A firm rents out sets of robot arms to schools and training centres. Pupils write programs in which the arm looks at tagged wooden cubes, picks them up and sorts them onto marked squares in front of it and at its sides. The firm needs a desktop vision arm with six driven axes, the gripper included.

The arms get hard use. Hands hold them back, faulty programs drive the claw into the bench, and a broken unit must go out again the next day. They stand on smooth school benches that may be neither drilled nor marked, indoors, for some hours a day. Each arm carries the firm's own single-board computer (85 x 56 mm, M2.5 holes at 58 x 49 mm) and runs from its 12 V adapters.

The firm takes 1,000 a year. This is a middle-priced product: cost matters, but a unit that fails in class costs more. The maker is a small sheet-metal shop. It can pay for two small moulds at most, and it assembles with hand drivers and a bench press.

| Need | Target or limit |
|---|---|
| Reach, base axis to the middle of a held cube | 310 mm or more |
| Picking off the bench, claw pointing straight down | out to 190 mm |
| Turn of the base | 95° or more to each side |
| Payload | 200 g anywhere in reach |
| Objects | 29 mm cubes; others 10 to 60 mm wide |
| Camera | sees the piece about to be gripped, picture upright |
| Base on the bench, loose leads aside | 330 x 190 mm at most |
| Mass without adapter | 2 kg at most |
| Supply | 12 V, 150 W |
| Stop | one switch kills all drives; the computer stays on |
| Blocked drive | no lasting damage |
| Repair | any drive changed with hand tools |

## Design

## What 200 g at arm's length costs

I set the links at 104 mm (shoulder to elbow) and 100 mm (elbow to wrist), with 147.5 mm from the wrist to the cube. That gives 351 mm stretched. I estimate the upper arm at 65 g, the forearm at 115 g, the wrist with camera at 200 g and the claw at 150 g.

All six drives are one hobby servo: 2.0 N m at stall, a third of that (0.67 N m) in steady use.

| Axis | Asked at full stretch with 200 g |
|---|---|
| Base | no weight; 0.67 N m on about 0.05 kg m² gives 13 rad/s² |
| Shoulder | 0.2 × 9.81 × 0.351 = 0.7 N m, plus 1.1 for the arm: 1.8 N m |
| Elbow | about 1.0 N m |
| Wrist pitch | about 0.45 N m |
| Wrist roll | under 0.1 N m, as the cube lies on the axis |
| Grip | 2.5 N a finger at a friction of 0.4; stall gives 1.0 / 0.036 = 28 N |

The shoulder can lift the load but not hold it for long. I let the arm rest folded between moves, but it also needs springs: 1.2 N m at the shoulder and 0.4 at the elbow, at full stretch, leave each servo 0.6 N m. That is only a tenth under the steady 0.67, on estimated weights: the springs must be chosen for the weighed arm, and their pull in other poses worked out.

## Choices that shape the arm

| Choice | Taken | Weighed | Why it loses |
|---|---|---|---|
| Drives | 60 g servos with their own control | 42 mm steppers, about 280 g | one at the elbow adds 0.22 × 9.81 × 0.104 = 0.2 N m; the shoulder would stall |
| Base bearing | thin ring bearing, balls on an 82.6 mm circle | the servo's own shaft | 0.05 mm of lift at the edge of a 24 mm horn moves the cube 0.7 mm; on the ring, 0.2 mm |
| Pitch joints | fork with horn and idler, about 52 mm apart | one leg on the horn | 10 N sideways at the cube is 3.5 N m: 146 N across the horn, 67 N across the fork |
| Gripper | parallel fingers | jaws on one pivot, 83 mm long | from 10 to 60 mm each face tilts by asin(25/83) = 18°, so most cubes are held by an edge |
| Frame | bent sheet | moulded brackets | the brackets alone need more than the two moulds |
| Camera | on the wrist, before the roll joint | on the claw | the picture and the cable would turn with the claw |

## A turntable that spares its servo

The base servo stands shaft up in a deck on 52 mm standoffs. Above it, two rings clamp the outer race. A turned hub and the top disc clamp the inner one. Shoulder screws set the clamping: tightened home, they spring the rings by 0.35 mm. The base horn has no centre screw and slides on its spline, so the bearing alone sets the height.

The base servo turns 270°, because a 180° type would stop 5° short of the side squares.

Stretched sideways, the arm would tip the base. About the outer cups it pulls with 1.8 − 0.73 × 9.81 × 0.0585 = 1.4 N m, against 0.5 N m from some 0.9 kg of base. Suction must supply the rest, about 8 N over 117 mm. Six 46 mm cups do this without a hole in the bench. If they let go, the arm falls over, so a padded clamp also holds the plate's rear to the bench's edge; the weight alone asks for 0.9 / 0.0585 = 15 N, and a hand that holds the arm down against the stalled shoulder and its spring for up to (2.0 + 1.2 − 0.4 − 0.5) / 0.0585 = 39 N. It is a bought screw clamp that comes in the box; the model that follows leaves it out. It takes the middle of the rear edge, where 11 mm of plate are free for a jaw up to 16 mm wide. The cups end 14 mm behind that edge, so the clamp's throat is at least 25 mm deep. It opens 60 mm, which with the plate's top 12 mm up suits benches up to 45 mm thick.

## Few brackets, used often

One servo bracket serves four joints. One U bracket serves three times: two back to back make the upper arm, and the third is the wrist's fork. A stalled servo puts 2 N m into one fork leg, which twists the web beside it: 3 × 2000 / (22 × 2²) = 68 MPa of shear. The L bracket works harder: 6 × 2000 / (23.5 × 2²) = 128 MPa, or 153 with the elbow's spring on top, where 5052-H32 yields at about 190. In shear that is 0.58 × 190 = 110 MPa, so the shoulder's spring must not pull on the horn's leg: 3 × 3200 / (22 × 2²) = 109 MPa.

## The claw against the bench

If the wrist stalls with the claw on the bench, the claw feels 2.0 / 0.1475 = 14 N. Its plate has a flange 52 mm wide at the foot, so that it spans the servo's window.

The servo turns one toothed crank, which drives the other 1:1. Idler links complete the parallelograms. With one finger blocked, the teeth carry 2.0 / 0.0125 = 160 N, or 160 / (2 × 1.25 × 0.32) = 200 MPa. That rules out 5052; the cranks are 6061-T6, which yields at 275.

The fingers are soft fin-ray shapes that curl round an object. They are symmetrical, so one mould makes both hands. The second mould adds the grippy pad.

The camera's eye stands about 53 mm above the roll axis and looks 15° down, toward the cube.

## Pieces

| Pieces | Material | Process and what it asks |
|---|---|---|
| Base plate, top disc | 5052-H32, 3 mm | laser; flat outlines |
| Deck, rings, bridge, links, carriers | 5052-H32, 2 mm | laser; link eyes reamed, bearing seat bored |
| Servo, U, L and camera brackets, claw plate | 5052-H32, 2 mm | laser and brake; inside radius 2, holes near bends drilled afterwards |
| Hub | 6061-T6 | turned, tapped |
| Camera shell; lid | 6061-T6; 5052-H32, 1 mm | milled; laser |
| Cranks | 6061-T6, 2 mm | laser, reamed, teeth milled |
| Pivot bushes | brass C360 | turned, nickel plated |
| Fingers, pads | TPU | moulded, overmoulded |
| Power board, controller | FR4 | reflow |

A steel base plate would add about 0.6 kg and break the mass limit on its own.

Bought: servos, horns, four bearings, cups, bench clamp, standoffs, screws, camera, display, radio and voice modules.

## Power, stop and leads

Two converters of 6.8 V and 8 A each feed three servos, which take 3 × 2.6 = 7.8 A at stall. On the controller, each servo's feed runs through a resettable fuse of 2.6 A. It also needs a switch of its own that measures the current, which isn't in the model yet. The logic has its own 12 V feed. The stop switch therefore kills both converters and leaves the computer running.

The arm's leads run in one bundle, in spiral wrap as far as the turntable, with a free loop at each joint, meant to keep any pull off the plugs. The base loop is 365 mm long where the turn takes about 195 (estimated).

## Building and mending

Base and boards come first, then deck, bearing and disc, then the shoulder. Upper arm, forearm, wrist and claw are built on the bench. Each fork springs over its servo and is closed with screws.

The claw comes off with one screw and its lead. Four rim screws free the whole turntable. With its own four screws out, the base servo then lifts out through the ring.

## Check against the brief

| Target | Verdict |
|---|---|
| Reach | met: 351 mm |
| Straight-down picking | met at the far end: √(204² − 65²) + 26 = 219 mm. Nearer than about 155 mm the elbow is at its 90° stop, and the claw has to lean: the firm must say whether that will do, or the elbow needs more travel |
| Base turn | met: 135° each way |
| Payload | lifting to be tested: 1.8 of 2.0 N m. Long holding at full stretch missed; even empty, the shoulder needs 1.1 N m |
| Objects | met: the pads open from 0.4 to 82 mm |
| Camera | upright: met, as it sits before the roll joint; clear view past the claw to be tested. With the claw rolled a quarter turn, a link pivot 33.5 mm up blocks the line to the cube, which passes at 33, so programs must look before they roll |
| Footprint | met: 292 x 163 mm over the cups; the lead loop stands out some 70 mm more on one side |
| Mass | 1.45 to 1.7 kg estimated without springs and clamp; to be weighed with them |
| Supply | met: 6 × 2.6 × 6.8 + 15 = 121 W, about 130 with losses |
| Stop | met, but there are no brakes: the arm sags. With the springs, up to 0.45 / 0.1475 = 3 N is left at the cube, from the wrist, which has none. With the upper arm level and the forearm upright, the shoulder's spring lifts the arm instead: 1.2 N m less 0.5 for the weight, over 0.104 m, is 7 N at the elbow. Whether it sinks or rises gently enough against a hand is to be tested |
| Blocked drive | brackets and teeth stay below yield at stall; the pivots under a jammed finger, the servos' gears and the heat are to be tested. The fuses sit at stall current, so they cut off a short circuit but not a long stall. So the controller needs the missing switches, to cut off a servo that stalls but only ease the grip back, or a held cube falls; how soon, a heat test must show |
| Repair | every drive is held by screws; to be tested, as a new lead must be threaded through the clips |
| Unmarked bench | cups and a padded clamp; grip on worn tops, and whether their soft PVC marks varnish, to be tested |
| Cost | not costed; parts and labour for 1,000 a year must be priced before release |
| Firm's computer | met: M2.5 standoffs at 58 x 49 mm carry its 85 x 56 mm board |
| Making | met: two moulds, finger and pad; hand drivers and the bench press assemble it, if the boards come soldered, the leads with their plugs on, and the turned, milled and moulded pieces are bought in |
| Daily use | life not shown: an endurance run must give it for servos and leads |

Two points are open, aren't in the model that follows and hold up its release: the servos' measuring switches and the arm springs. The springs' rates, their anchors and their pull in every pose have to be worked out on the weighed arm. The heat test that times the stall cut-off and the pricing hold up the release too.

The tightest lead is at the shoulder: 74 mm free for an estimated 70. It must be measured over the joint's whole travel, and the loop lengthened if it drags.

design.py (build123d, millimetres) builds the pieces and their assembly, and ends with product, the parts list, where each made piece names the folder of its shop programs. Its other words: bodies: what moves as one, the first standing still; joins: how the copies of a body hold; joints: a tree, each at 0 in the pose drawn; loops: pins that close a linkage; couples: gears, screws, belts and cables; cables: drawn only; order: each copy with the way it comes from, and how far; show: about six seconds of the product at work; stands: false if it is held, hung or bolted down; mounted: what a wall, door or bench holds; beside: lies by the product; prop: only held or worked on; yearly: how many are made in a year; spec: the ratings, loads, sizes and flows of such a product; drives: what moves each axis; tools: tool points with their payload. Part 1 of 3:

FILE: design.py
"""Desktop vision arm: six hobby servos in black sheet brackets, a turntable, a fin-ray claw and a wrist camera."""
import math

from build123d import *


# Sheet and screws
SHEET = 2  # all brackets, rings and links, 5052-H32
BEND_R = 2
CLEAR_M2, CLEAR_M25, CLEAR_M3, CLEAR_M4 = 2.4, 2.9, 3.4, 4.5
PITCHES = {2: 0.4, 2.5: 0.45, 3: 0.5, 4: 0.7}
PAN_HEADS = {2: (4, 1.6), 2.5: (5, 2.1), 3: (5.6, 2.4)}  # ISO 7045: across, high
LOW_HEAD = (6, 0.8)  # ultra-low head M3, which lies under a servo
COLLAR_HEAD = (7, 0.7)  # pan washer head M3: the collar spreads the load over a servo's plastic ear
CLINCH_D, CLINCH_PROUD, CLINCH_PASS = 4.2, 1, 4.5  # self-clinching standoff M3: its barrel stands proud and locates the next sheet
NUTS = {2.5: (5, 2), 3: (5.5, 2.4), 4: (7, 3.2)}  # ISO 4032: across flats, high

# Base
CUP_D, CUP_H, CUP_STUD = 46, 9, 7.5
PLATE_T = 3
PLATE_TOP = CUP_H + PLATE_T
PLATE_MID = 75  # behind the base axis
PLATE_L, PLATE_W, LOBE_R = 278, 157, 21
SIDE_HOLLOW, END_HOLLOW = 7, 7
CORD_CLAMP_AT, CORD_CLAMP_TURN, CORD_CLAMP_L, CORD_CLAMP_T, CORD_CLAMP_EYE = (183, 3), -60, 7, 1.5, 7  # behind the network socket
WIRE, CAMERA_CORD, CAMERA_CORE, POWER_WIRE, WRAP = 1.3, 3, 0.7, 2.6, 9
P_CLIP_W, P_CLIP_T, P_CLIP_EYE = 10, 1.2, 10  # grips the spiral wrap at each end of the base's loop
BASE_CLIP_AT, BASE_CLIP_TURN = (57, 63), 200  # its screw; behind the turntable
SPARE_HOLES = [(64, -50), (67, -59), (88, -9)]
CUPS = [(PLATE_MID + x, side * y) for x, y in ((-123, 58.5), (0, 49), (123, 58.5)) for side in (-1, 1)]

# Turntable
RING_D, RING_BORE, RIM_R = 112, 84.6, 50
TALL_POST, SHORT_POST = 52, 18
DECK_Z = PLATE_TOP + TALL_POST
SEAT_Z = DECK_Z + SHEET + SHORT_POST
SEAT_DEPTH = 1  # deeper than the race's corner radius
RACE_BORE, RACE_D, RACE_W = 76.2, 88.9, 6.35  # 3 inch four-point thin section bearing
RACE_BALL, RACE_BALLS = 3.175, 40
RACE_Z = SEAT_Z + SHEET - SEAT_DEPTH
DISC_Z = RACE_Z + RACE_W
RIM_HEAD, RIM_SHOULDER, RIM_THREAD = (6, 2.4), (4, 7), 7  # shoulder screws, drawn snug: 0.35 further the shoulder seats, and the rings spring on the race by so much
CLAMP_HOLE, SEAT_HOLE = RIM_SHOULDER[0] + 0.2, 3.2
DISC_D, DISC_SCREW_R, DISC_SCREW_TURN = 81.4, 35.7, 30
DISC_T = 3  # proud of the ring, which the arm clears when it lies back
CHANNEL_X, CHANNEL_W, CHANNEL_FROM = 20, 5, 13  # sinks the shoulder servo's lead below the far leg's sweep
DISC_CLIP_ANGLE, DISC_CLIP_TURN, DISC_CLIP_RISE = 70, 20, 3  # its spacer lifts the harness over the rim screws
HUB_D, HUB_POCKET, HUB_RISE, HUB_LEAD = 80.6, 65, 6.2, 0.4
HUB_SPIGOT = RACE_BORE - 0.02  # a push fit: the top disc clamps the inner race

# Servo: standard 40 x 20 case, ears at 49.5 x 10, 25-tooth spline; z = 0 under the ears
SERVO_L, SERVO_W, SERVO_UP, SERVO_DOWN = 40.4, 20, 11.5, 26.7
SERVO_MID = 10  # from the output to the middle of the case
SERVO_SLOPE = (7, 6)  # the gear cap falls over the motor
SERVO_SEAMS = (-2, -22)
EARS_L, EAR_T, EAR_PITCH, EAR_ROW, EAR_HOLE = 54.5, 2.5, 49.5, 10, 4.4
COLLAR_D, COLLAR_H = 13, 1.5
SPLINE_D, SPLINE_ROOT, SPLINE_TEETH, SPLINE_H = 5.9, 5.4, 25, 3.8
LEAD_Z, GROMMET = -22.7, 2
HORN_Z = 18.5  # the horn's face
HORN_D, CLAW_HORN_D, HORN_T, ROLL_HORN_T, HORN_HUB = 24, 20, 3, 4.5, 9
HORN_PCD, HORN_EYE = 14, 8
HORN_FLOOR = HORN_Z - SERVO_UP - COLLAR_H - SPLINE_H
HORN_FLOAT = 0.6  # the base's horn has no centre screw and slides on its spline, 2.7 deep: the bearing alone sets the height
HUB_PILOT, HUB_HORN_Z = HORN_D + 0.1, DECK_Z + SHEET + HORN_Z + HORN_FLOAT - RACE_Z
EAR_HOLES = [(-SERVO_MID + i * EAR_PITCH / 2, j * EAR_ROW / 2) for i in (-1, 1) for j in (-1, 1)]
HORN_HOLES = [(HORN_PCD / 2, 0), (0, HORN_PCD / 2), (-HORN_PCD / 2, 0), (0, -HORN_PCD / 2)]

# U bracket and L bracket
U_WIDE, U_STRIP, U_REACH = 55, 25, 52
U_INSIDE = U_WIDE / 2 - SHEET
U_LEG_HOLES, U_WEB_HOLE, TIE_HOLE = (18, 35), 16, 3
IDLER_BORE, IDLER_D, IDLER_W, IDLER_FLANGE, IDLER_LIP = 3, 8, 4, 9.5, 1  # F693
IDLER_SEAT, IDLER_LEAD = 7.99, 0.3  # N7 for the F693 outer ring
IDLER_SHIELD = 6.4
L_REACH, L_WIDE = 48, 28
CLIP_X, CLIP_Z, CLIP_ROOM, CLIP_WALL, CLIP_L = 4, (42, 66, 66), 8.2, 1, 8  # two on the upper arm, one on the forearm

# Servo bracket; y = 0 is the middle plane of the arm
BRACKET_L, BRACKET_DEEP, BRACKET_H, BRACKET_AXIS = 58, 37, 25.5, 13
WALL_L, WING_Y, WALL_HOLE = 46, 14, (19, 15)
WALL_Y = U_WIDE / 2 + IDLER_LIP - IDLER_W - CLINCH_PROUD  # the idler's inner ring sits on a standoff in the wall
TAB_W, TAB_H, TAB_RELIEF = 8.5, 23, 2
TAB_Y = HORN_Z - U_INSIDE
GRID, CLINCH_AT, PASS_AT, STAY_AT = 14, (5, 0), (-2, 3), (21, 5)  # two squares of holes in the floor, and one more for the L bracket
CLINCH_GRID, PASS_GRID = ([(x + i * GRID / 2, y + j * GRID / 2) for i in (-1, 1) for j in (-1, 1)] for x, y in (CLINCH_AT, PASS_AT))
DISC_GRID = [(x - SERVO_MID, y) for x, y in PASS_GRID]
L_GRID = [*CLINCH_GRID[:2], STAY_AT]
L_HOLES = [(-y, L_REACH - SERVO_MID - x) for x, y in L_GRID]  # the same, as y and z of the L bracket

SHOULDER_ANGLE, ELBOW_ANGLE, WRIST_ANGLE = 36, -56.5, 26
WRIST_MIDDLE = 30  # the horn is set so that the claw can't fold into the forearm
ROLL_X, ROLL_Y = -SERVO_MID - CLINCH_AT[0] - PASS_AT[1], SERVO_MID + CLINCH_AT[1] + PASS_AT[0]  # where the two wrist brackets' holes meet

# Camera
NECK_W, NECK_LEAN, NECK_L = 20, 15, 19
NECK_OFF = SERVO_MID  # the camera stands over the roll axis
NECK_FOOT = (14, 8, 14)  # beside, below and above the middle of its screws
SHELF_W, SHELF_L, SHELF_SCREW = 38, 12, 5
CAMERA_W, CAMERA_H, CAMERA_DEEP, LID_T, CAMERA_SET = 43, 36, 11, 1, SHEET + BEND_R
CAMERA_EYE, CAMERA_R, CAMERA_EDGE = 5, 1, 0.4
ROOM_W, ROOM_FLOOR, ROOM_ROOF, ROOM_DEEP, ROOM_R = 36, 4.5, 2.5, 5, 5
ROOM_H, ROOM_Y = CAMERA_H - ROOM_FLOOR - ROOM_ROOF, (ROOM_FLOOR - ROOM_ROOF) / 2
WELL_W, WELL_DEEP, WELL_R = 16, 9.5, 3.5
MODULE_W, MODULE_T, MODULE_SCREWS, MODULE_THREAD = 28, 1, [(-11.5, 0), (11.5, 0)], 3.8
LID_INSET, LID_THREAD = 2.7, 4
RELIEF_D, RELIEF_NECK, RELIEF_L, LID_EXIT = 7, 4.5, 3, 4.8  # the cord's bush, trapped between the lid's slot and the shell's wall
LID_EXIT_Y = ROOM_Y - ROOM_H / 2 + RELIEF_D / 2 + 0.1
CAMERA_SOCKET, CAMERA_SOCKET_Y, CAMERA_MOUTH = (7, 4, 2.9), 4, (5, 3, 1.8)  # 1 mm pitch, open toward the bush, with 3 mm under the bush for the cores to turn
LID_SCREWS = [(i * (CAMERA_W / 2 - LID_INSET), j * (CAMERA_H / 2 - LID_INSET)) for i in (-1, 1) for j in (-1, 1)]

# Claw; origin on the roll horn's face, the fingers point to -x
GEAR_MODULE, GEAR_TEETH, GEAR_BACKLASH, GEAR_ROOT_R = 1.25, 20, 0.2, 0.55
GEAR_R = GEAR_MODULE * GEAR_TEETH / 2
GAP_MOUTH = GEAR_R + 2.5 * GEAR_MODULE  # the gaps run out well past the tips
GEAR_FIRST, GEAR_COUNT = 46, 9  # degrees from the arm to the first tooth; teeth on a crank
CRANK_X, CRANK_Z, CRANK_L, CRANK_ROOT = -21, 2, 36, 10  # a driver passes on the roll axis, between cranks and bridge
LINK_BACK, LINK_OUT, EYE_R, PIVOT_HOLE = 8, 21, 3.8, 4.8
BUSH_D, BUSH_JOURNAL, BUSH_FLANGE, BUSH_LIP, BUSH_BORE, BUSH_LEAD = PIVOT_HOLE - 0.06, 2.2, 7, 1, 3.1, 0.2
SPACER_D, SPACER_BORE, LINK_SPACER, BRIDGE_SPACER, FINGER_SPACER = 6, 3.2, 3, 8, 15
CLAW_PLATE_Z = CRANK_Z - HORN_Z + EAR_T
BRIDGE_Z = CLAW_PLATE_Z + SHEET + BRIDGE_SPACER
FLANGE_BASE, FLANGE_HEM = 52, 11  # the flange's foot spans the servo's window and carries the plate at both its ends
FLANGE_W, FLANGE_TOP, CENTRE_HOLE, CLAW_LOBE, CLAW_FRONT = 24, 5.5, 6.5, 5, 14
WINDOW_PLAY, WINDOW_NOTCH = 0.3, (3, 4.8)
BRIDGE_R, BRIDGE_EYE, BRIDGE_NOTCH = 12, 15, (3, 8)  # the notch lets the roll horn's centre screw in
WASHER_D, WASHER_T = 9, 0.8  # ISO 7093 M3
IDLE_PIVOT, STUD_D, STUD_L = (CRANK_X, -GEAR_R), 3, 15  # self-clinching stud M3: the servo lies under it, where no driver could hold a screw
LINK_PIVOTS = [(CRANK_X + LINK_BACK, side * (GEAR_R + LINK_OUT)) for side in (1, -1)]

# Finger, from the crank's outer pivot: x forward, y outward
CARRIER_CORNERS = [(15, -EYE_R), (18.5, 16)]
CARRIER_WINDOW = [(4.5, 5.5), (6.5, 12.5), (-3, 15.5)]
ROOT_SCREWS = [(10.5, 1.5), (12, 11)]
FINGER_H, FINGER_TIP_H = BUSH_JOURNAL + BUSH_LIP + FINGER_SPACER, 12
FINGER_FACE, FINGER_HEEL, FINGER_TIP, FINGER_ROOT = -2.2, (3.5, 16), (67, 4), (7, 15)
BEAM_T, RIB_T, RIBS, TIP_SOLID = 2.2, 1.8, (25.5, 37, 48.5), 58
ROOT_CORE, FINGER_CORES = ((11, 6.2), 5, 3.8), [((9, 12.7), 2), ((62.5, 1.3), 4)]  # the pad flows through the one in the tip
PAD_T, PAD_SKIN, PAD_START, PAD_CAP = 2, 1.2, 17, 59
CUBE, CUBE_X, SQUEEZE = 29, 47, 0.15
GRIP_FACE = PAD_T - FINGER_FACE
CRANK_ANGLE = math.degrees(math.asin((CUBE / 2 - SQUEEZE + GRIP_FACE - GEAR_R) / CRANK_L))
CRANK_SHUT, CRANK_OPEN = -13, 65
LOOSE_CUBES = [(-226.5, -5, 2), (-229, 41.5, 3)]

# Boards: Raspberry Pi 4B outline, M2.5 holes at 58 x 49
PCB_T, PIN_PITCH, PIN_W, PIN_GRIP, PIN_HOLE, PCB_HOLE = 1.6, 2.54, 0.64, 0.62, 1, 2.7
STACK_X, STACK_Y, STACK_PITCH, STACK_EDGE, STACK_R = 147.5, 28, (49, 58), 3.5, 3
STACK_HOLES = [(i * STACK_PITCH[0] / 2, j * STACK_PITCH[1] / 2) for i in (-1, 1) for j in (-1, 1)]
STACK_W, CONTROLLER_L, COMPUTER_L = STACK_PITCH[0] + 2 * STACK_EDGE, STACK_PITCH[1] + 2 * STACK_EDGE, 85
COMPUTER_POST, CONTROLLER_POST = 8, 30
COMPUTER_Z = PLATE_TOP + COMPUTER_POST
CONTROLLER_Z = COMPUTER_Z + PCB_T + CONTROLLER_POST
PORTS_Y = CONTROLLER_L / 2 - COMPUTER_L - 2.5
USB_PORTS, USB_SHELL, NETWORK_X, NETWORK_SHELL = (-19, -1), (13.2, 17.5, 16), 17.75, (16, 21.3, 13.5)
USB_C_Y, VIDEO_PORTS, AUDIO_Y = 21.3, (6.5, -7), -21.5
HEADER_H, SOCKET_H, PLUG_H = 2.5, 8.5, 14
SHROUD_W, SHROUD_H, SHROUD_WALL, SHROUD_END, KEY_W, KEYED_PLUG_H = 5.7, 7, 0.7, 2.4, 1.2, 7.3  # XH type: two ribs of the plug run in two slots of the shroud
LINK_PINS = 5  # the stacking socket takes the computer's pins 1 to 10
HEAT_SINK, HEAT_SINK_AT, PROCESSOR_AT, PROCESSOR = (32, 40, 13), (3, -3), (4.5, 3), (15, 15, 2.4)
SINK_FOOT, SINK_BASE, SINK_FINS, SINK_FIN = 4, 1.5, 9, 0.8
SERVO_HEADER_AT, LINK_SOCKET_AT, VOICE_HEADER_AT = (22.5, -11), (STACK_PITCH[0] / 2, (20 - LINK_PINS) / 2 * PIN_PITCH), (6, 29.2)
DISPLAY_SOCKET_AT, RADIO_SOCKET_AT, GAMEPAD_SOCKET_AT = (-25.5, -6), (-7.5, 19), (7, -22)
INLET_AT, SWITCH_AT, RAILS_AT = (-15, 29.2), (-7, -27.5), (23, 4.9)
DISPLAY_W, RADIO_L, RADIO_W = 27.5, 39, 15.5
POWER_D, POWER_POST, POWER_SCREW_R, POWER_SCREW_TURNS = 88, 10, 39, (60, 120, 240, 300)
POWER_HOLES, POWER_HOLE = ((30.5, 12, 0), (41.5, 6, 30)), 2  # plated holes: radius, count, first angle
POWER_IN_AT, POWER_OUT_AT, POWER_LOGIC_AT = (8, 36), (37.2, 0), (25, 23)  # two screw terminals and a keyed header
VOICE_AT, VOICE_L, VOICE_W, VOICE_POST, VOICE_HOLES = (66.5, 10), 39, 25, 6, [(9.5, -16.5), (-9.5, 16.5)]
VOICE_PINS_AT = (4, 16)
SUPPLY_D, SUPPLY_L, SUPPLY_TAIL = 14, 28, 10


def around(radius, *angles):
    return [(radius * math.cos(math.radians(a)), radius * math.sin(math.radians(a))) for a in angles]


CORD_CLAMP = Pos(*CORD_CLAMP_AT, PLATE_TOP) * Rot(0, 0, CORD_CLAMP_TURN)
CORD_SCREW = CORD_CLAMP * Pos(0, CORD_CLAMP_EYE, 0)
RIM_HOLES = around(RIM_R, 45, 135, 225, 315)
DISC_HOLES = around(DISC_SCREW_R, *range(DISC_SCREW_TURN, 360, 90))
DISC_CLIP_AT = around(DISC_SCREW_R, DISC_CLIP_ANGLE)[0]
HUB_HOLES = [*DISC_HOLES, DISC_CLIP_AT]
POWER_SCREWS = around(POWER_SCREW_R, *POWER_SCREW_TURNS)
UP = (Align.CENTER, Align.CENTER, Align.MIN)
DOWN = (Align.CENTER, Align.CENTER, Align.MAX)


def holes(places, d):
    """Discs for round holes, as a sketch of their own that the caller subtracts or adds."""
    with BuildSketch(mode=Mode.PRIVATE) as pattern:
        with Locations(*places):
            Circle(d / 2)
    return pattern.sketch


def pins(rows, count):
    """Pin centres of a header: rows across x, count along y."""
    return [((i - (rows - 1) / 2) * PIN_PITCH, (j - (count - 1) / 2) * PIN_PITCH) for j in range(count) for i in range(rows)]


def servo_window():
    with BuildSketch(mode=Mode.PRIVATE) as window:
        with Locations((-SERVO_MID, 0)):
            RectangleRounded(SERVO_L + 2 * WINDOW_PLAY, SERVO_W + 2 * WINDOW_PLAY, 1)
        with Locations(*EAR_HOLES):
            Circle(CLEAR_M3 / 2)
    return window.sketch


# ---------------------------------------------------------------- base and turntable
def make_base_plate():
    x, y = PLATE_L / 2 - LOBE_R, PLATE_W / 2 - LOBE_R
    side_r = (x * x + SIDE_HOLLOW**2) / (2 * SIDE_HOLLOW) - LOBE_R
    end_r = (y * y + END_HOLLOW**2) / (2 * END_HOLLOW) - LOBE_R
    side_turn, end_turn = math.asin(x / (side_r + LOBE_R)), math.asin(y / (end_r + LOBE_R))
    on_side = (x - LOBE_R * math.sin(side_turn), y + LOBE_R * math.cos(side_turn))
    on_end = (x + LOBE_R * math.cos(end_turn), y - LOBE_R * math.sin(end_turn))
    with BuildPart() as plate:
        with BuildSketch() as outline:
            with BuildLine():
                for i in (-1, 1):
                    ThreePointArc((-on_side[0], i * on_side[1]), (0, i * (PLATE_W / 2 - SIDE_HOLLOW)), (on_side[0], i * on_side[1]))
                    ThreePointArc((i * on_end[0], -on_end[1]), (i * (PLATE_L / 2 - END_HOLLOW), 0), (i * on_end[0], on_end[1]))
                    for j in (-1, 1):
                        corner = LOBE_R / math.sqrt(2)
                        ThreePointArc((i * on_side[0], j * on_side[1]), (i * (x + corner), j * (y + corner)), (i * on_end[0], j * on_end[1]))
            make_face()
            with Locations((-PLATE_MID, 0)):
                add(holes(CUPS, CLEAR_M4), mode=Mode.SUBTRACT)
                add(holes([*RIM_HOLES, *POWER_SCREWS, *SPARE_HOLES, BASE_CLIP_AT, tuple(CORD_SCREW.position)[:2]], CLEAR_M3), mode=Mode.SUBTRACT)
                for at, pattern in (((STACK_X, STACK_Y), STACK_HOLES), (VOICE_AT, VOICE_HOLES)):
                    with Locations(at):
                        add(holes(pattern, CLEAR_M25), mode=Mode.SUBTRACT)
        extrude(outline.sketch, amount=PLATE_T)
    return plate.part


def make_servo_deck():
    with BuildPart() as deck:
        with BuildSketch() as outline:
            Circle(RING_D / 2)
            add(holes(RIM_HOLES, CLEAR_M3), mode=Mode.SUBTRACT)
            add(servo_window(), mode=Mode.SUBTRACT)
            with Locations((SERVO_L / 2 - SERVO_MID, 0)):
                RectangleRounded(2 * WINDOW_NOTCH[0], WINDOW_NOTCH[1], 1, mode=Mode.SUBTRACT)  # lets the lead through
        extrude(outline.sketch, amount=SHEET)
    return deck.part


def flat_ring(hole):
    with BuildPart() as ring:
        with BuildSketch() as outline:
            Circle(RING_D / 2)
            Circle(RING_BORE / 2, mode=Mode.SUBTRACT)
            add(holes(RIM_HOLES, hole), mode=Mode.SUBTRACT)
        extrude(outline.sketch, amount=SHEET)
    return ring.part


def make_clamp_ring():
    return flat_ring(CLAMP_HOLE)


def make_seat_ring():
    blank = flat_ring(SEAT_HOLE)
    with BuildPart() as ring:
        add(blank)
        with Locations((0, 0, SHEET)):
            Cylinder(RACE_D / 2, SEAT_DEPTH, align=DOWN, mode=Mode.SUBTRACT)  # H7, centres the outer race
    return ring.part


def make_hub():
    """z = 0 is the shoulder under the inner race."""
    horn_face, spigot, pilot, lead = HUB_HORN_Z, HUB_SPIGOT / 2, HUB_PILOT / 2, HUB_LEAD
    with BuildPart() as hub:
        with BuildSketch(Plane.XZ) as section:
            Polygon((CENTRE_HOLE / 2, horn_face), (pilot, horn_face), (pilot, -SHEET + lead), (pilot + lead, -SHEET), (HUB_D / 2, -SHEET), (HUB_D / 2, 0), (spigot, 0),
                    (spigot, HUB_RISE - lead), (spigot - lead, HUB_RISE), (HUB_POCKET / 2, HUB_RISE), (HUB_POCKET / 2, horn_face + SHEET), (CENTRE_HOLE / 2, horn_face + SHEET), align=None)
        revolve(section.sketch, axis=Axis.Z)
        with Locations(*HORN_HOLES):
            Hole(CLEAR_M3 / 2)
        with Locations(*HUB_HOLES):
            Hole(3 / 2)
    return hub.part


def make_top_disc():
    with BuildPart() as disc:
        with BuildSketch() as outline:
            Circle(DISC_D / 2)
            add(holes(HUB_HOLES, CLEAR_M3), mode=Mode.SUBTRACT)
            SlotCenterPoint((CHANNEL_X, DISC_D / 2), (CHANNEL_X, CHANNEL_FROM + CHANNEL_W / 2), CHANNEL_W, mode=Mode.SUBTRACT)
            fillet([v for v in outline.vertices() if v.Y > U_WIDE / 2 and abs(abs(v.X - CHANNEL_X) - CHANNEL_W / 2) < 0.01], 1)
            add(holes(DISC_GRID, CLINCH_D), mode=Mode.SUBTRACT)
        extrude(outline.sketch, amount=DISC_T)
    return disc.part


# ---------------------------------------------------------------- brackets
def folded(points):
    """Section of a bent strip: the points run along one face, and the metal lies to their left."""
    path = [Vector(p) for p in points]
    ways = [(b - a).normalized() for a, b in zip(path, path[1:])]
    left = [Vector(-w.Y, w.X) for w in ways]
    turns = [(a + b) * SHEET / (1 + a.dot(b)) for a, b in zip(left, left[1:])]
    other = [p + shift for p, shift in zip(path, [left[0] * SHEET, *turns, left[-1] * SHEET])]
    with BuildSketch(mode=Mode.PRIVATE) as section:
        Polygon(*path, *other[::-1], align=None)
        for k, (a, b) in enumerate(zip(ways, ways[1:]), 1):
            inner, outer = (other[k], path[k]) if a.cross(b).Z > 0 else (path[k], other[k])
            fillet(section.vertices().sort_by_distance(inner)[0], BEND_R)
            fillet(section.vertices().sort_by_distance(outer)[0], BEND_R + SHEET)
    return section.sketch


def make_u_bracket():
    """The web lies on z = 0, the joint's axis runs along y."""
    top = U_REACH + U_STRIP / 2
    with BuildPart() as bracket:
        with BuildSketch(Plane.YZ) as section:
            add(folded([(-U_WIDE / 2, top), (-U_WIDE / 2, 0), (U_WIDE / 2, 0), (U_WIDE / 2, top)]))
        extrude(section.sketch, amount=U_STRIP / 2, both=True)
        with BuildSketch(Plane.XZ) as leg:
            Rectangle(U_STRIP, U_REACH, align=(Align.CENTER, Align.MIN))
            with Locations((0, U_REACH)):
                Circle(U_STRIP / 2)
                Circle(IDLER_SEAT / 2, mode=Mode.SUBTRACT)
                add(holes(HORN_HOLES, CLEAR_M3), mode=Mode.SUBTRACT)
                add(holes([(0, -z) for z in U_LEG_HOLES], TIE_HOLE), mode=Mode.SUBTRACT)
        extrude(leg.sketch, amount=U_WIDE, both=True, mode=Mode.INTERSECT)
        with Locations(Pos(0, U_WIDE / 2, U_REACH) * Rot(-90, 0, 0)):
            CounterSinkHole(IDLER_SEAT / 2, IDLER_SEAT / 2 + IDLER_LEAD, SHEET, 90)
        with BuildSketch() as web:
            Circle(HORN_EYE / 2)
            add(holes(HORN_HOLES, CLEAR_M3))
            add(holes([(0, -U_WEB_HOLE), (0, U_WEB_HOLE)], TIE_HOLE))
        extrude(web.sketch, amount=SHEET, mode=Mode.SUBTRACT)
    return bracket.part


def make_l_bracket():
    """The short leg lies on z = 0 and takes the U bracket."""
    back = BRACKET_AXIS + SHEET
    with BuildPart() as bracket:
        with BuildSketch(Plane.XZ) as section:
            add(folded([(-U_STRIP / 2, 0), (back, 0), (back, L_REACH + L_WIDE / 2)]))
        extrude(section.sketch, amount=L_WIDE / 2, both=True)
        with BuildSketch(Plane.YZ) as leg:
            Rectangle(L_WIDE, L_REACH, align=(Align.CENTER, Align.MIN))
            with Locations((0, L_REACH)):
                Circle(L_WIDE / 2)
            add(holes(L_HOLES, CLINCH_PASS), mode=Mode.SUBTRACT)
        extrude(leg.sketch, amount=U_STRIP, both=True, mode=Mode.INTERSECT)
        with BuildSketch() as foot:
            Circle(HORN_EYE / 2)
            add(holes(HORN_HOLES, CLEAR_M3))
        extrude(foot.sketch, amount=SHEET, mode=Mode.SUBTRACT)
    return bracket.part


def make_servo_bracket():
    """The floor lies on z = 0; the servo's output stands at x = 10 or x = -10 and points to -y."""
    floor_from, floor_to = TAB_Y + SHEET + BEND_R, WALL_Y - SHEET - BEND_R
    front, tab_x = WALL_Y - BRACKET_DEEP, BRACKET_L / 2 - TAB_W / 2
    lip = BRACKET_L / 2 - TAB_W - TAB_RELIEF
    with BuildPart() as bracket:
        with BuildSketch() as floor:
            half = [(lip, front), (lip, floor_from + SHEET), (lip + TAB_RELIEF, floor_from + SHEET), (lip + TAB_RELIEF, floor_from), (BRACKET_L / 2, floor_from),
                    (BRACKET_L / 2, WING_Y - 5), (WALL_L / 2, WING_Y), (WALL_L / 2, floor_to)]
            Polygon(*half, *[(-x, y) for x, y in half[::-1]], align=None)
            fillet([v for v in floor.vertices() if abs(v.Y - floor_from - SHEET) < 0.01], 0.9)
            fillet([v for v in floor.vertices() if min(abs(v.Y - y) for y in (front, WING_Y - 5, WING_Y)) < 0.01], 3)
            add(holes(PASS_GRID, CLINCH_PASS), mode=Mode.SUBTRACT)
            add(holes([*CLINCH_GRID, STAY_AT], CLINCH_D), mode=Mode.SUBTRACT)
        extrude(floor.sketch, amount=SHEET)
        with BuildSketch(Plane.YZ) as wall:
            add(folded([(floor_to - 1, 0), (WALL_Y, 0), (WALL_Y, BRACKET_H)]))
        extrude(wall.sketch, amount=WALL_L / 2, both=True)
        for side in (-1, 1):
            with BuildSketch(Plane.YZ.offset(side * tab_x)) as tab:
                add(folded([(TAB_Y, TAB_H), (TAB_Y, 0), (floor_from + 1, 0)]))
            extrude(tab.sketch, amount=TAB_W / 2, both=True)
        across = bracket.edges().filter_by(Axis.Y)
        fillet([e for e in across if min(abs(e.center().Z - z) for z in (TAB_H, BRACKET_H)) < 0.01], 3)
        with BuildSketch(Plane.XZ.offset(-WALL_Y)) as wall_holes:
            add(holes([(side * SERVO_MID, BRACKET_AXIS) for side in (-1, 1)], CLINCH_D))
            add(holes([(side * WALL_HOLE[0], WALL_HOLE[1]) for side in (-1, 1)], TIE_HOLE))
        extrude(wall_holes.sketch, amount=SHEET, mode=Mode.SUBTRACT)
        with BuildSketch(Plane.XZ.offset(-TAB_Y)) as tab_holes:
            add(holes([(x + SERVO_MID, y + BRACKET_AXIS) for x, y in EAR_HOLES], CLEAR_M3))
        extrude(tab_holes.sketch, amount=-SHEET, mode=Mode.SUBTRACT)
    return bracket.part


# The camera bracket's foot lies on z = 0 with its screws on x = 0, and the neck runs up +x.
NECK = Pos(NECK_FOOT[2], -NECK_OFF, 0) * Rot(0, NECK_LEAN, 0)
SHELF = NECK * Pos(NECK_L + SHEET, 0, 0) * Rot(0, -90, 0)  # its underside is z = SHEET
CAMERA_SCREW = CAMERA_SET + CAMERA_DEEP / 2


def make_camera_bracket():
    beside, below, above = NECK_FOOT
    corner, end = SHELF.position, (SHELF * Pos(SHEET + BEND_R + 1, 0, 0)).position
    with BuildPart() as bracket:
        with BuildSketch(Plane.XZ.offset(NECK_OFF)) as section:
            add(folded([(0, 0), (above, 0), (corner.X, corner.Z), (end.X, end.Z)]))
        extrude(section.sketch, amount=NECK_W / 2, both=True)
        with BuildSketch() as foot:
            with Locations((0, beside)):
                RectangleRounded(2 * below, beside + NECK_OFF + NECK_W / 2, 3, align=(Align.CENTER, Align.MAX))
        extrude(foot.sketch, amount=SHEET)
        with BuildSketch(Plane(SHELF)) as shelf:
            with Locations((CAMERA_SET + SHELF_L / 2, 0)):
                RectangleRounded(SHELF_L, SHELF_W, 2)
        extrude(shelf.sketch, amount=SHEET)
        with Locations((0, -SERVO_MID, SHEET), (0, SERVO_MID, SHEET)):
            Hole(CLINCH_PASS / 2, SHEET)
        with Locations(*[SHELF * Pos(CAMERA_SCREW, side * SHELF_SCREW, SHEET) for side in (-1, 1)]):
            Hole(CLEAR_M25 / 2, SHEET)
    return bracket.part


def make_camera_shell():
    """The face with the eye lies on z = 0, the open back is up, and the bottom wall is at -y."""
    with BuildPart() as shell:
        with BuildSketch() as outline:
            RectangleRounded(CAMERA_W, CAMERA_H, CAMERA_R)
        extrude(outline.sketch, amount=CAMERA_DEEP)
        chamfer(shell.edges().group_by(Axis.Z)[0], CAMERA_EDGE)
        for wide, deep, radius in ((ROOM_W, ROOM_DEEP, ROOM_R), (WELL_W, WELL_DEEP, WELL_R)):
            with BuildSketch(Plane.XY.offset(CAMERA_DEEP)) as pocket:
                with Locations((0, ROOM_Y)):
                    RectangleRounded(wide, ROOM_H, radius)
            extrude(pocket.sketch, amount=-deep, mode=Mode.SUBTRACT)
        Hole(CAMERA_EYE / 2)
        for places, top, deep in ((LID_SCREWS, CAMERA_DEEP, LID_THREAD), (MODULE_SCREWS, CAMERA_DEEP - ROOM_DEEP, MODULE_THREAD)):
            with Locations(*[(x, y, top) for x, y in places]):
                Hole(2 / 2, deep)
                Hole(1.6 / 2, deep + 1.5 * PITCHES[2])
        with Locations(*[Pos(side * SHELF_SCREW, -CAMERA_H / 2, CAMERA_DEEP / 2) * Rot(90, 0, 0) for side in (-1, 1)]):
            Hole(2.5 / 2, ROOM_FLOOR + 1)
    return shell.part


def make_camera_lid():
    with BuildPart() as lid:
        with BuildSketch() as outline:
            RectangleRounded(CAMERA_W, CAMERA_H, CAMERA_R)
            add(holes(LID_SCREWS, CLEAR_M2), mode=Mode.SUBTRACT)
            SlotCenterPoint((0, -CAMERA_H / 2), (0, LID_EXIT_Y), LID_EXIT, mode=Mode.SUBTRACT)
        extrude(outline.sketch, amount=LID_T)
    return lid.part


# ---------------------------------------------------------------- claw
def make_claw_plate():
    """The plate lies on z = 0; the flange for the roll horn stands at x = 0."""
    neck, axis = -SHEET - BEND_R, -CLAW_PLATE_Z
    pivot_x, pivot_y = LINK_PIVOTS[0]
    with BuildPart() as plate:
        with BuildSketch() as outline:
            half = [(neck, FLANGE_BASE / 2), (neck - 2, FLANGE_BASE / 2), (pivot_x + CLAW_LOBE, pivot_y + CLAW_LOBE), (pivot_x - CLAW_LOBE, pivot_y + CLAW_LOBE),
                    (CRANK_X - CLAW_FRONT, pivot_y - 3)]
            Polygon(*half, *[(x, -y) for x, y in half[::-1]], align=None)
            fillet([v for v in outline.vertices() if abs(v.Y) > FLANGE_BASE / 2 + 1], CLAW_LOBE - 0.5)
            fillet([v for v in outline.vertices() if abs(v.X - neck + 2) < 0.01], 1.5)
            with Locations(Pos(CRANK_X, GEAR_R) * Rot(0, 0, 90)):
                add(servo_window(), mode=Mode.SUBTRACT)
            add(holes(LINK_PIVOTS, CLEAR_M3), mode=Mode.SUBTRACT)
        extrude(outline.sketch, amount=SHEET)
        with BuildSketch(Plane.XZ) as flange:
            add(folded([(neck - 1, 0), (0, 0), (0, axis + FLANGE_TOP)]))
        extrude(flange.sketch, amount=FLANGE_BASE / 2, both=True)
        with BuildSketch(Plane.YZ) as profile:
            half = [(2 * pivot_y, 0), (2 * pivot_y, FLANGE_HEM / 2), (FLANGE_BASE / 2, FLANGE_HEM / 2), (FLANGE_BASE / 2, FLANGE_HEM), (FLANGE_W / 2, axis),
                    (FLANGE_W / 2, axis + FLANGE_TOP)]
            Polygon(*half, *[(-y, z) for y, z in half[::-1]], align=None)
            fillet([v for v in profile.vertices() if v.Y > FLANGE_HEM - 1], 2)
        extrude(profile.sketch, amount=CRANK_X - CLAW_FRONT, mode=Mode.INTERSECT)
        with BuildSketch(Plane.YZ) as face:
            with Locations((0, axis)):
                Circle(CENTRE_HOLE / 2)
                add(holes([p for p in HORN_HOLES if p[1] <= 0], CLEAR_M3))
        extrude(face.sketch, amount=-SHEET, mode=Mode.SUBTRACT)
    return plate.part


def make_claw_bridge():
    """Lies over the gripper's servo, steadies the link pivots and carries the idle crank."""
    pivot_x, pivot_y = LINK_PIVOTS[0]
    with BuildPart() as bridge:
        with BuildSketch() as outline:
            half = [(pivot_x + CLAW_LOBE, pivot_y + CLAW_LOBE), (pivot_x - CLAW_LOBE + 1, pivot_y + CLAW_LOBE), (CRANK_X - BRIDGE_R, GEAR_R + BRIDGE_EYE / 2)]
            Polygon(*half, *[(x, -y) for x, y in half[::-1]], align=None)
            fillet(outline.vertices(), CLAW_LOBE)
            with Locations((pivot_x + CLAW_LOBE, 0)):
                RectangleRounded(2 * BRIDGE_NOTCH[0], BRIDGE_NOTCH[1], 1.5, mode=Mode.SUBTRACT)
            add(holes([(CRANK_X, GEAR_R)], BRIDGE_EYE), mode=Mode.SUBTRACT)
            add(holes(LINK_PIVOTS, CLEAR_M3), mode=Mode.SUBTRACT)
            add(holes([IDLE_PIVOT], STUD_D), mode=Mode.SUBTRACT)
        extrude(outline.sketch, amount=SHEET)
    return bridge.part


def tooth_gap():
    """The room between two involute teeth of 20 degrees, centred on +x."""
    base, root, tip, past = GEAR_R * math.cos(math.radians(20)), GEAR_R - 1.25 * GEAR_MODULE, GEAR_R + GEAR_MODULE, GAP_MOUTH
    involute = lambda r: math.tan(math.acos(base / r)) - math.acos(base / r)
    half = lambda r: (math.pi * GEAR_MODULE + GEAR_BACKLASH) / (4 * GEAR_R) - involute(GEAR_R) + involute(max(r, base))
    flank = lambda r, side: (r * math.cos(half(r)), side * r * math.sin(half(r)))
    with BuildSketch(mode=Mode.PRIVATE) as gap:
        with BuildLine():
            for side in (-1, 1):
                Line(flank(root, side), flank(base, side))
                ThreePointArc(flank(base, side), flank((base + GEAR_R) / 2, side), flank(GEAR_R, side))
                ThreePointArc(flank(GEAR_R, side), flank(tip, side), flank(past, side))
            Line(flank(root, -1), flank(root, 1))
            Line(flank(past, -1), flank(past, 1))
        make_face()
        fillet(gap.vertices().group_by(Axis.X)[0], GEAR_ROOT_R)
    return gap.sketch


def gap_angles(side):
    """Where a crank's tooth gaps lie: side 1 is the drive crank, side -1 the idle one, half a pitch on."""
    pitch = 360 / GEAR_TEETH
    return [side * (GEAR_FIRST + (k - (0.5 if side > 0 else 0)) * pitch) for k in range(GEAR_COUNT + 1)]


def crank_blank(side):
    """Hub, arm along +x and the sector that the teeth are cut in."""
    gaps, tip = gap_angles(side), GEAR_R + GEAR_MODULE
    first, middle, last = around(tip, gaps[0], (gaps[0] + gaps[-1]) / 2, gaps[-1])
    with BuildSketch(mode=Mode.PRIVATE) as blank:
        with BuildLine():
            Polyline(first, (0, 0), last)
            ThreePointArc(first, middle, last)
        make_face()
        Circle(GEAR_R - 1.25 * GEAR_MODULE)
        Polygon((0, -CRANK_ROOT / 2), (CRANK_L, -EYE_R), (CRANK_L, EYE_R), (0, CRANK_ROOT / 2), align=None)
        with Locations((CRANK_L, 0)):
            Circle(EYE_R)
        fillet([v for v in blank.vertices() if 0 < v.X < CRANK_L / 2 and abs(v.Y) < CRANK_ROOT / 2], 1.5)
        add(holes([(CRANK_L, 0)], PIVOT_HOLE), mode=Mode.SUBTRACT)
        Circle((CENTRE_HOLE if side > 0 else PIVOT_HOLE) / 2, mode=Mode.SUBTRACT)
        if side > 0:
            add(holes(HORN_HOLES, CLEAR_M3), mode=Mode.SUBTRACT)
    return blank.sketch


def crank(side):
    blank, gap = crank_blank(side), tooth_gap()
    with BuildPart() as part:
        with BuildSketch() as outline:
            add(blank)
            with Locations(*[Rot(0, 0, angle) for angle in gap_angles(side)]):
                add(gap, mode=Mode.SUBTRACT)
        extrude(outline.sketch, amount=SHEET, dir=(0, 0, 1))
    return part.part


def make_drive_crank():
    return crank(1)


def make_idle_crank():
    return crank(-1)


def make_link():
    with BuildPart() as link:
        with BuildSketch() as outline:
            SlotCenterPoint((CRANK_L / 2, 0), (CRANK_L, 0), 2 * EYE_R)
            add(holes([(0, 0), (CRANK_L, 0)], PIVOT_HOLE), mode=Mode.SUBTRACT)
        extrude(outline.sketch, amount=SHEET)
    return link.part


def make_carrier():
    pivots = [(0, 0), (-LINK_BACK, LINK_OUT)]
    with BuildPart() as carrier:
        with BuildSketch() as outline:
            Polygon((-2.6, -EYE_R), *CARRIER_CORNERS, (-LINK_BACK - 6.4, LINK_OUT + 5.6), align=None)
            fillet([v for v in outline.vertices() if v.X < 0], EYE_R)
            fillet([v for v in outline.vertices() if v.X > ROOT_SCREWS[1][0]], 1)
            with BuildSketch(mode=Mode.SUBTRACT) as window:
                Polygon(*CARRIER_WINDOW, align=None)
                offset(amount=1)
            add(holes(pivots + ROOT_SCREWS, CLEAR_M3), mode=Mode.SUBTRACT)
        extrude(outline.sketch, amount=SHEET)
    return carrier.part


def make_pivot_bush():
    """The link lies on the lip at z = 0; the journal is longer than the link is thick, so the screw leaves it free."""
    journal = BUSH_D / 2
    with BuildPart() as bush:
        with BuildSketch(Plane.XZ) as section:
            Polygon((BUSH_BORE / 2, -BUSH_LIP), (BUSH_FLANGE / 2, -BUSH_LIP), (BUSH_FLANGE / 2, 0), (journal, 0), (journal, BUSH_JOURNAL - BUSH_LEAD),
                    (journal - BUSH_LEAD, BUSH_JOURNAL), (BUSH_BORE / 2, BUSH_JOURNAL), align=None)
        revolve(section.sketch, axis=Axis.Z)
    return bush.part


def finger_back(x):
    """The finger's outer face at x."""
    (x0, y0), (x1, y1) = FINGER_HEEL, FINGER_TIP
    return y0 + (y1 - y0) * (x - x0) / (x1 - x0)


def finger_side(more):
    """The finger seen from the side: it tapers from the root to the tip."""
    root, tip = FINGER_H / 2 + more, FINGER_TIP_H / 2 + more
    end = FINGER_TIP[0] + 2 * PAD_T
    with BuildSketch(Plane.XZ, mode=Mode.PRIVATE) as side:
        Polygon((0, -root), (FINGER_ROOT[1], -root), (end, -tip), (end, tip), (FINGER_ROOT[1], root), (0, root), align=None)
    return side.sketch


def make_finger():
    """Fin-ray finger: two beams joined by ribs, so that it curls round what it presses."""
    side, heel = finger_side(0), FINGER_HEEL[0]
    walls = [FINGER_ROOT[1] - RIB_T / 2, *RIBS, TIP_SOLID + RIB_T / 2]
    with BuildPart() as finger:
        with BuildSketch() as plan:
            Polygon((FINGER_ROOT[0], FINGER_FACE), (FINGER_TIP[0], FINGER_FACE), FINGER_TIP, FINGER_HEEL, (heel, finger_back(heel) - BEAM_T),
                    (FINGER_ROOT[0], finger_back(FINGER_ROOT[0]) - BEAM_T), align=None)
            fillet(plan.vertices().group_by(Axis.X)[-1], 2)
            for a, b in zip(walls, walls[1:]):
                a, b = a + RIB_T / 2, b - RIB_T / 2
                with BuildSketch(mode=Mode.SUBTRACT) as cell:
                    Polygon((a, FINGER_FACE + BEAM_T), (b, FINGER_FACE + BEAM_T), (b, finger_back(b) - BEAM_T), (a, finger_back(a) - BEAM_T), align=None)
                    fillet(cell.vertices(), 0.5)
            add(holes(ROOT_SCREWS, 3.2), mode=Mode.SUBTRACT)
            for at, d in FINGER_CORES:
                add(holes([at], d), mode=Mode.SUBTRACT)
            with Locations(ROOT_CORE[0]):
                RectangleRounded(*ROOT_CORE[1:], 1, mode=Mode.SUBTRACT)
        extrude(plan.sketch, amount=FINGER_H / 2, both=True)
        extrude(side, amount=2 * FINGER_HEEL[1], both=True, mode=Mode.INTERSECT)
    return finger.part


def pad_envelope():
    side, end = finger_side(PAD_SKIN), FINGER_TIP[0] + PAD_T
    inside = FINGER_FACE + BEAM_T + PAD_SKIN
    with BuildPart() as pad:
        with BuildSketch() as plan:
            Polygon((PAD_START, -GRIP_FACE), (end, -GRIP_FACE), (end, finger_back(end) + PAD_SKIN), (PAD_CAP, finger_back(PAD_CAP) + PAD_SKIN),
                    (PAD_CAP, inside), (PAD_START, inside), align=None)
            fillet(plan.vertices().group_by(Axis.X)[-1], 3.5)
        extrude(plan.sketch, amount=FINGER_H, both=True)
        extrude(side, amount=2 * FINGER_HEEL[1], both=True, mode=Mode.INTERSECT)
    return pad.part


def make_finger_pad():
    """Soft skin, moulded round the finger's inner beam and tip."""
    envelope, finger = pad_envelope(), make_finger()
    with BuildPart() as pad:
        add(envelope)
        add(finger, mode=Mode.SUBTRACT)
    return pad.part


def make_cube():
    with BuildPart() as cube:
        Box(CUBE, CUBE, CUBE)
    return cube.part


# ---------------------------------------------------------------- circuit boards
CONTROLLER_PINS = {"servo": (SERVO_HEADER_AT, 0, 3, 6), "link": (LINK_SOCKET_AT, 0, 2, LINK_PINS), "logic": (INLET_AT, 90, 1, 3), "voice": (VOICE_HEADER_AT, 90, 1, 4),
                   "display": (DISPLAY_SOCKET_AT, 0, 1, 4), "radio": (RADIO_SOCKET_AT, 0, 1, 4), "gamepad": (GAMEPAD_SOCKET_AT, 0, 1, 6)}  # place, turn, rows, pins a row
POWER_PINS = (POWER_LOGIC_AT, 45, 1, 3)


def pin_holes(at, turn, rows, count):
    return Pos(at) * Rot(0, 0, turn) * holes(pins(rows, count), PIN_HOLE)


def make_controller():
    with BuildPart() as board:
        with BuildSketch() as outline:
            RectangleRounded(STACK_W, CONTROLLER_L, STACK_R)
            add(holes(STACK_HOLES, PCB_HOLE), mode=Mode.SUBTRACT)
            for header in CONTROLLER_PINS.values():
                add(pin_holes(*header), mode=Mode.SUBTRACT)
        extrude(outline.sketch, amount=PCB_T)
    return board.part


def make_power_board():
    with BuildPart() as board:
        with BuildSketch() as outline:
            Circle(POWER_D / 2)
            add(holes(POWER_SCREWS, 3.2), mode=Mode.SUBTRACT)
            add(pin_holes(*POWER_PINS), mode=Mode.SUBTRACT)
            for radius, count, first in POWER_HOLES:
                with PolarLocations(radius, count, first):
                    Circle(POWER_HOLE / 2, mode=Mode.SUBTRACT)
        extrude(outline.sketch, amount=PCB_T)
    return board.part


# ---------------------------------------------------------------- bought: servos, horns, bearings
def make_servo_case():
    near, far = SERVO_L / 2 - SERVO_MID, -SERVO_L / 2 - SERVO_MID
    with BuildPart() as case:
        with BuildSketch(Plane.XZ) as side:
            Polygon((near, -SERVO_DOWN), (near, SERVO_UP), (far + SERVO_SLOPE[0], SERVO_UP), (far, SERVO_UP - SERVO_SLOPE[1]), (far, -SERVO_DOWN), align=None)
        extrude(side.sketch, amount=SERVO_W / 2, both=True)
        fillet(case.edges().filter_by(Axis.Z), 1)
        for z in SERVO_SEAMS:  # between gear cap, body and bottom cover
            with BuildSketch(Plane.XY.offset(z)) as seam:
                with Locations((-SERVO_MID, 0)):
                    Rectangle(SERVO_L + 1, SERVO_W + 1)
                    RectangleRounded(SERVO_L - 0.4, SERVO_W - 0.4, 0.8, mode=Mode.SUBTRACT)
            extrude(seam.sketch, amount=0.25, mode=Mode.SUBTRACT)
        with BuildSketch() as ears:
            with Locations((-SERVO_MID, 0)):
                RectangleRounded(EARS_L, SERVO_W - 1, 1.5)
            for x, y in EAR_HOLES:
                with Locations((x, y)):
                    Circle(EAR_HOLE / 2, mode=Mode.SUBTRACT)
                with Locations((x + math.copysign(EAR_HOLE / 2, x), y)):
                    Rectangle(EAR_HOLE / 2, EAR_HOLE / 2, mode=Mode.SUBTRACT)
        extrude(ears.sketch, amount=EAR_T)
        with Locations((0, 0, SERVO_UP)):
            Cylinder(COLLAR_D / 2, COLLAR_H, align=UP)
        with Locations((0, 0, SERVO_UP + COLLAR_H)):
            Hole(SPLINE_D / 2 + 0.05, 5)
        with Locations((near + GROMMET / 2 - 0.25, 0, LEAD_Z)):
            Box(GROMMET + 0.5, 4.4, 3)
        with Locations((-SERVO_MID, 0, -SERVO_DOWN)):
            with GridLocations(SERVO_L - 5, SERVO_W - 5, 2, 2):  # the four case screws
                Cylinder(1.8, 0.6, align=UP, mode=Mode.SUBTRACT)
    return case.part


def spline():
    with BuildSketch(mode=Mode.PRIVATE) as star:
        Polygon(*[around((SPLINE_ROOT if k % 2 else SPLINE_D) / 2, 180 * k / SPLINE_TEETH)[0] for k in range(2 * SPLINE_TEETH)], align=None)
    return star.sketch


def make_servo_output():
    """z = 0 is the horn's face."""
    with BuildPart() as output:
        with BuildSketch(Plane.XY.offset(-HORN_FLOOR)) as teeth:
            add(spline())
        extrude(teeth.sketch, amount=-SPLINE_H)
        with Locations((0, 0, -HORN_FLOOR - SPLINE_H)):
            Cylinder(SPLINE_D / 2, 4.9, align=DOWN)
        with Locations((0, 0, -HORN_FLOOR)):
            Hole(3 / 2, 6)
    return output.part


def horn(d, t):
    """Disc horn for a 25-tooth spline, four M3 on a 14 circle."""
    hub = HORN_FLOOR + SPLINE_H - 0.5
    with BuildPart() as part:
        Cylinder(d / 2, t, align=DOWN)
        chamfer(part.edges().group_by(Axis.Z)[-1], 0.4)
        Cylinder(HORN_HUB / 2, hub, align=DOWN)
        with BuildSketch(Plane.XY.offset(-HORN_FLOOR)) as teeth:
            add(spline())
        extrude(teeth.sketch, amount=-SPLINE_H, mode=Mode.SUBTRACT)
        Hole(3.2 / 2)
        with Locations(*HORN_HOLES):
            Hole(3 / 2)
    return part.part


def make_horn():
    return horn(HORN_D, HORN_T)


def make_roll_horn():
    return horn(HORN_D, ROLL_HORN_T)


def make_claw_horn():
    return horn(CLAW_HORN_D, HORN_T)


def race(bore, outside):
    with BuildPart() as ring:
        with BuildSketch(Plane.XZ) as section:
            with Locations(((bore + outside) / 4, RACE_W / 2)):
                Rectangle((outside - bore) / 2, RACE_W)
            chamfer(section.vertices(), 0.25)
            with Locations(((RACE_BORE + RACE_D) / 4, RACE_W / 2)):
                Circle(RACE_BALL * 0.52, mode=Mode.SUBTRACT)
        revolve(section.sketch, axis=Axis.Z)
    return ring.part


def make_outer_race():
    return race((RACE_BORE + RACE_D) / 2 + 0.6 * RACE_BALL, RACE_D)


def make_inner_race():
    return race(RACE_BORE, (RACE_BORE + RACE_D) / 2 - 0.6 * RACE_BALL)


def make_race_balls():
    pitch = (RACE_BORE + RACE_D) / 4
    with BuildPart() as balls:
        with BuildSketch(Plane.XZ) as cage:
            with Locations((pitch, RACE_W / 2 + 0.2 * RACE_BALL)):
                Rectangle(0.35 * RACE_BALL, 0.8 * RACE_BALL)
        revolve(cage.sketch, axis=Axis.Z)
        with Locations((0, 0, RACE_W / 2)):
            with PolarLocations(pitch, RACE_BALLS):
                Sphere(RACE_BALL / 2)
    return balls.part


def make_idler_outer():
    """z = 0 lies under the flange."""
    with BuildPart() as ring:
        Cylinder(IDLER_FLANGE / 2, IDLER_LIP, align=UP)
        Cylinder(IDLER_D / 2, IDLER_W - IDLER_LIP, align=DOWN)
        Hole(IDLER_SHIELD / 2)
    return ring.part

def make_idler_inner():
    with BuildPart() as ring:
        with Locations((0, 0, IDLER_LIP)):
            Cylinder(4.6 / 2, IDLER_W, align=DOWN)
        with Locations((0, 0, IDLER_LIP - 0.3)):
            Cylinder(IDLER_SHIELD / 2 - 0.03, IDLER_W - 0.6, align=DOWN)  # balls and shields
        Hole(IDLER_BORE / 2)
    return ring.part


# ---------------------------------------------------------------- bought: fasteners and feet
def make_screw(d, length, head=None):
    across, high = head or PAN_HEADS[d]
    with BuildPart() as screw:
        Cylinder(across / 2, high, align=UP)
        fillet(screw.edges().group_by(Axis.Z)[-1], 0.55 * high)
        Cylinder(d / 2, length, align=DOWN)
        chamfer(screw.edges().group_by(Axis.Z)[0], 0.12 * d)
        with Locations((0, 0, high)):
            with PolarLocations(0, 2, angular_range=180):
                Box(0.5 * across, 0.13 * across, 0.55 * high, align=DOWN, mode=Mode.SUBTRACT)  # cross recess
    return screw.part


def make_collar_screw(length):
    body = make_screw(3, length)
    with BuildPart() as screw:
        add(body)
        Cylinder(COLLAR_HEAD[0] / 2, COLLAR_HEAD[1], align=UP)
    return screw.part


def make_rim_screw():
    d, long = RIM_SHOULDER
    body = make_screw(3, long + RIM_THREAD, RIM_HEAD)
    with BuildPart() as screw:
        add(body)
        Cylinder(d / 2, long, align=DOWN)
    return screw.part


def make_button_screw():
    """ISO 7380 M3 x 6, for a 2 mm key."""
    with BuildPart() as screw:
        Cylinder(5.7 / 2, 1.65, align=UP)
        fillet(screw.edges().group_by(Axis.Z)[-1], 1.3)
        Cylinder(3 / 2, 6, align=DOWN)
        with BuildSketch(Plane.XY.offset(1.65)) as socket:
            RegularPolygon(2 / 2, 6, major_radius=False)
        extrude(socket.sketch, amount=-1.1, mode=Mode.SUBTRACT)
    return screw.part


def make_crank_stud():
    with BuildPart() as stud:
        Cylinder(STUD_D / 2, STUD_L, align=UP)
        chamfer(stud.edges().group_by(Axis.Z)[-1], 0.12 * STUD_D)
    return stud.part


def hexagon(flats, high, turn=0):
    with BuildPart() as bar:
        Cylinder(0.59 * flats, high, align=UP)
        chamfer(bar.edges().filter_by(GeomType.CIRCLE), 0.08 * flats)
        with BuildSketch() as section:
            RegularPolygon(flats / 2, 6, major_radius=False, rotation=turn)
        extrude(section.sketch, amount=high, mode=Mode.INTERSECT)
    return bar.part


def make_nut(d):
    body = hexagon(*NUTS[d])
    with BuildPart() as nut:
        add(body)
        Hole(d / 2)
    return nut.part


def make_lock_nut():
    body = hexagon(*NUTS[3])
    with BuildPart() as nut:
        add(body)
        Cylinder(2.6, 4, align=UP)
        fillet(nut.edges().group_by(Axis.Z)[-1], 0.6)
        Hole(3 / 2)
    return nut.part


def make_dome_nut():
    body = hexagon(*NUTS[4])
    with BuildPart() as nut:
        add(body)
        Cylinder(3.3, 8, align=UP)
        fillet(nut.edges().group_by(Axis.Z)[-1], 3.1)
        Cylinder(4 / 2, 5.5, align=UP, mode=Mode.SUBTRACT)
    return nut.part


def post_thread(length, stud):
    """Depth of a standoff's tapped end."""
    return min(6, length - 1.5) if stud else 8


def make_post(d, length, stud=0):
    """Hexagonal brass standoff, tapped at both ends or with a stud below."""
    body, deep = hexagon(NUTS[d][0], length, 30), post_thread(length, stud)
    with BuildPart() as post:
        add(body)
        with Locations((0, 0, length)):
            Hole(d / 2, deep)
        if stud:
            Cylinder(d / 2 - 0.65 * PITCHES[d], 1.5 * PITCHES[d], align=DOWN)  # undercut
            with Locations((0, 0, -1.5 * PITCHES[d])):
                Cylinder(d / 2, stud - 1.5 * PITCHES[d], align=DOWN)
            chamfer(post.edges().group_by(Axis.Z)[0], 0.6 * PITCHES[d])
        else:
            Cylinder(d / 2, deep, align=UP, mode=Mode.SUBTRACT)
    return post.part


def make_spacer(length, d=SPACER_D, bore=SPACER_BORE):
    with BuildPart() as spacer:
        Cylinder(d / 2, length, align=UP)
        Hole(bore / 2)
    return spacer.part


def make_cable_clip():
    """Sticks to a bracket by z = 0; the leads run along y."""
    with BuildPart() as clip:
        with BuildSketch(Plane.XZ) as loop:
            with Locations((0, CLIP_WALL + CLIP_ROOM / 2)):
                RectangleRounded(CLIP_ROOM + 2 * CLIP_WALL, CLIP_ROOM + 2 * CLIP_WALL, 3 + CLIP_WALL)
                RectangleRounded(CLIP_ROOM, CLIP_ROOM, 3, mode=Mode.SUBTRACT)
            Rectangle(CLIP_ROOM + 6, CLIP_WALL, align=(Align.CENTER, Align.MIN))
        extrude(loop.sketch, amount=CLIP_L / 2, both=True)
    return clip.part


def make_p_clip():
    """Drawn shut: its screw stands on the origin, and the harness runs along x."""
    outside = WRAP / 2 + P_CLIP_T
    with BuildPart() as clip:
        with BuildSketch() as legs:
            Circle(P_CLIP_W / 2)
            Rectangle(P_CLIP_W, P_CLIP_EYE, align=(Align.CENTER, Align.MIN))
            Circle(CLEAR_M3 / 2, mode=Mode.SUBTRACT)
        extrude(legs.sketch, amount=2 * P_CLIP_T)
        with Locations(Pos(0, P_CLIP_EYE, outside) * Rot(0, 90, 0)):
            Cylinder(outside, P_CLIP_W)
            Hole(WRAP / 2)
    return clip.part


def make_cord_clamp():
    """Presses the twin cord, which runs along x, on the plate at z = 0."""
    wide = 2 * POWER_WIRE + 0.2
    with BuildPart() as clamp:
        with BuildSketch(Plane.YZ) as section:
            Rectangle(wide + 2 * CORD_CLAMP_T, POWER_WIRE + CORD_CLAMP_T, align=(Align.CENTER, Align.MIN))
            fillet(section.vertices().group_by(Axis.Y)[-1], CORD_CLAMP_T)
            Rectangle(CORD_CLAMP_EYE + CORD_CLAMP_L / 2, CORD_CLAMP_T, align=(Align.MIN, Align.MIN))
            Rectangle(wide, POWER_WIRE, align=(Align.CENTER, Align.MIN), mode=Mode.SUBTRACT)
        extrude(section.sketch, amount=CORD_CLAMP_L / 2, both=True)
        with Locations((0, CORD_CLAMP_EYE)):
            Hole(SPACER_BORE / 2)
    return clamp.part


def make_cord_bush():
    """Moulded on the camera's cable; its groove takes the lid at z = 0."""
    bore, neck, flange = CAMERA_CORD / 2, RELIEF_NECK / 2, RELIEF_D / 2
    with BuildPart() as bush:
        with BuildSketch(Plane.XZ) as section:
            Polygon((bore, -1), (flange, -1), (flange, 0), (neck, 0), (neck, LID_T), (flange, LID_T), (flange, LID_T + 1), (neck, LID_T + RELIEF_L),
                    (bore, LID_T + RELIEF_L), align=None)
        revolve(section.sketch, axis=Axis.Z)
    return bush.part


def make_cup():
    """Pressed down on the table."""
    with BuildPart() as cup:
        with BuildSketch(Plane.XZ) as section:
            with BuildLine():
                Polyline((0, 2), (0, CUP_H - 2), (5, CUP_H - 2), (5, CUP_H), (8, CUP_H), (8, 5.5))
                ThreePointArc((8, 5.5), (16, 3.4), (CUP_D / 2, 0.7))
                Polyline((CUP_D / 2, 0.7), (CUP_D / 2, 0), (CUP_D / 2 - 3, 0))
                ThreePointArc((CUP_D / 2 - 3, 0), (10, 1.5), (0, 2))
            make_face()
        revolve(section.sketch, axis=Axis.Z)
    return cup.part


def make_cup_stud():
    with BuildPart() as stud:
        with Locations((0, 0, CUP_H)):
            Cylinder(5, 2, align=DOWN)
            Cylinder(4 / 2, CUP_STUD, align=UP)
    return stud.part


# ---------------------------------------------------------------- bought: electronics
def make_computer():
    """The origin lies under the middle of the hole pattern; the ports face -y."""
    with BuildPart() as board:
        with BuildSketch() as outline:
            with Locations((0, (CONTROLLER_L - COMPUTER_L) / 2)):
                RectangleRounded(STACK_W, COMPUTER_L, STACK_R)
            add(holes(STACK_HOLES, PCB_HOLE), mode=Mode.SUBTRACT)
        extrude(outline.sketch, amount=PCB_T)
    return board.part


def make_block(wide, long, high):
    with BuildPart() as block:
        Box(wide, long, high, align=UP)
    return block.part
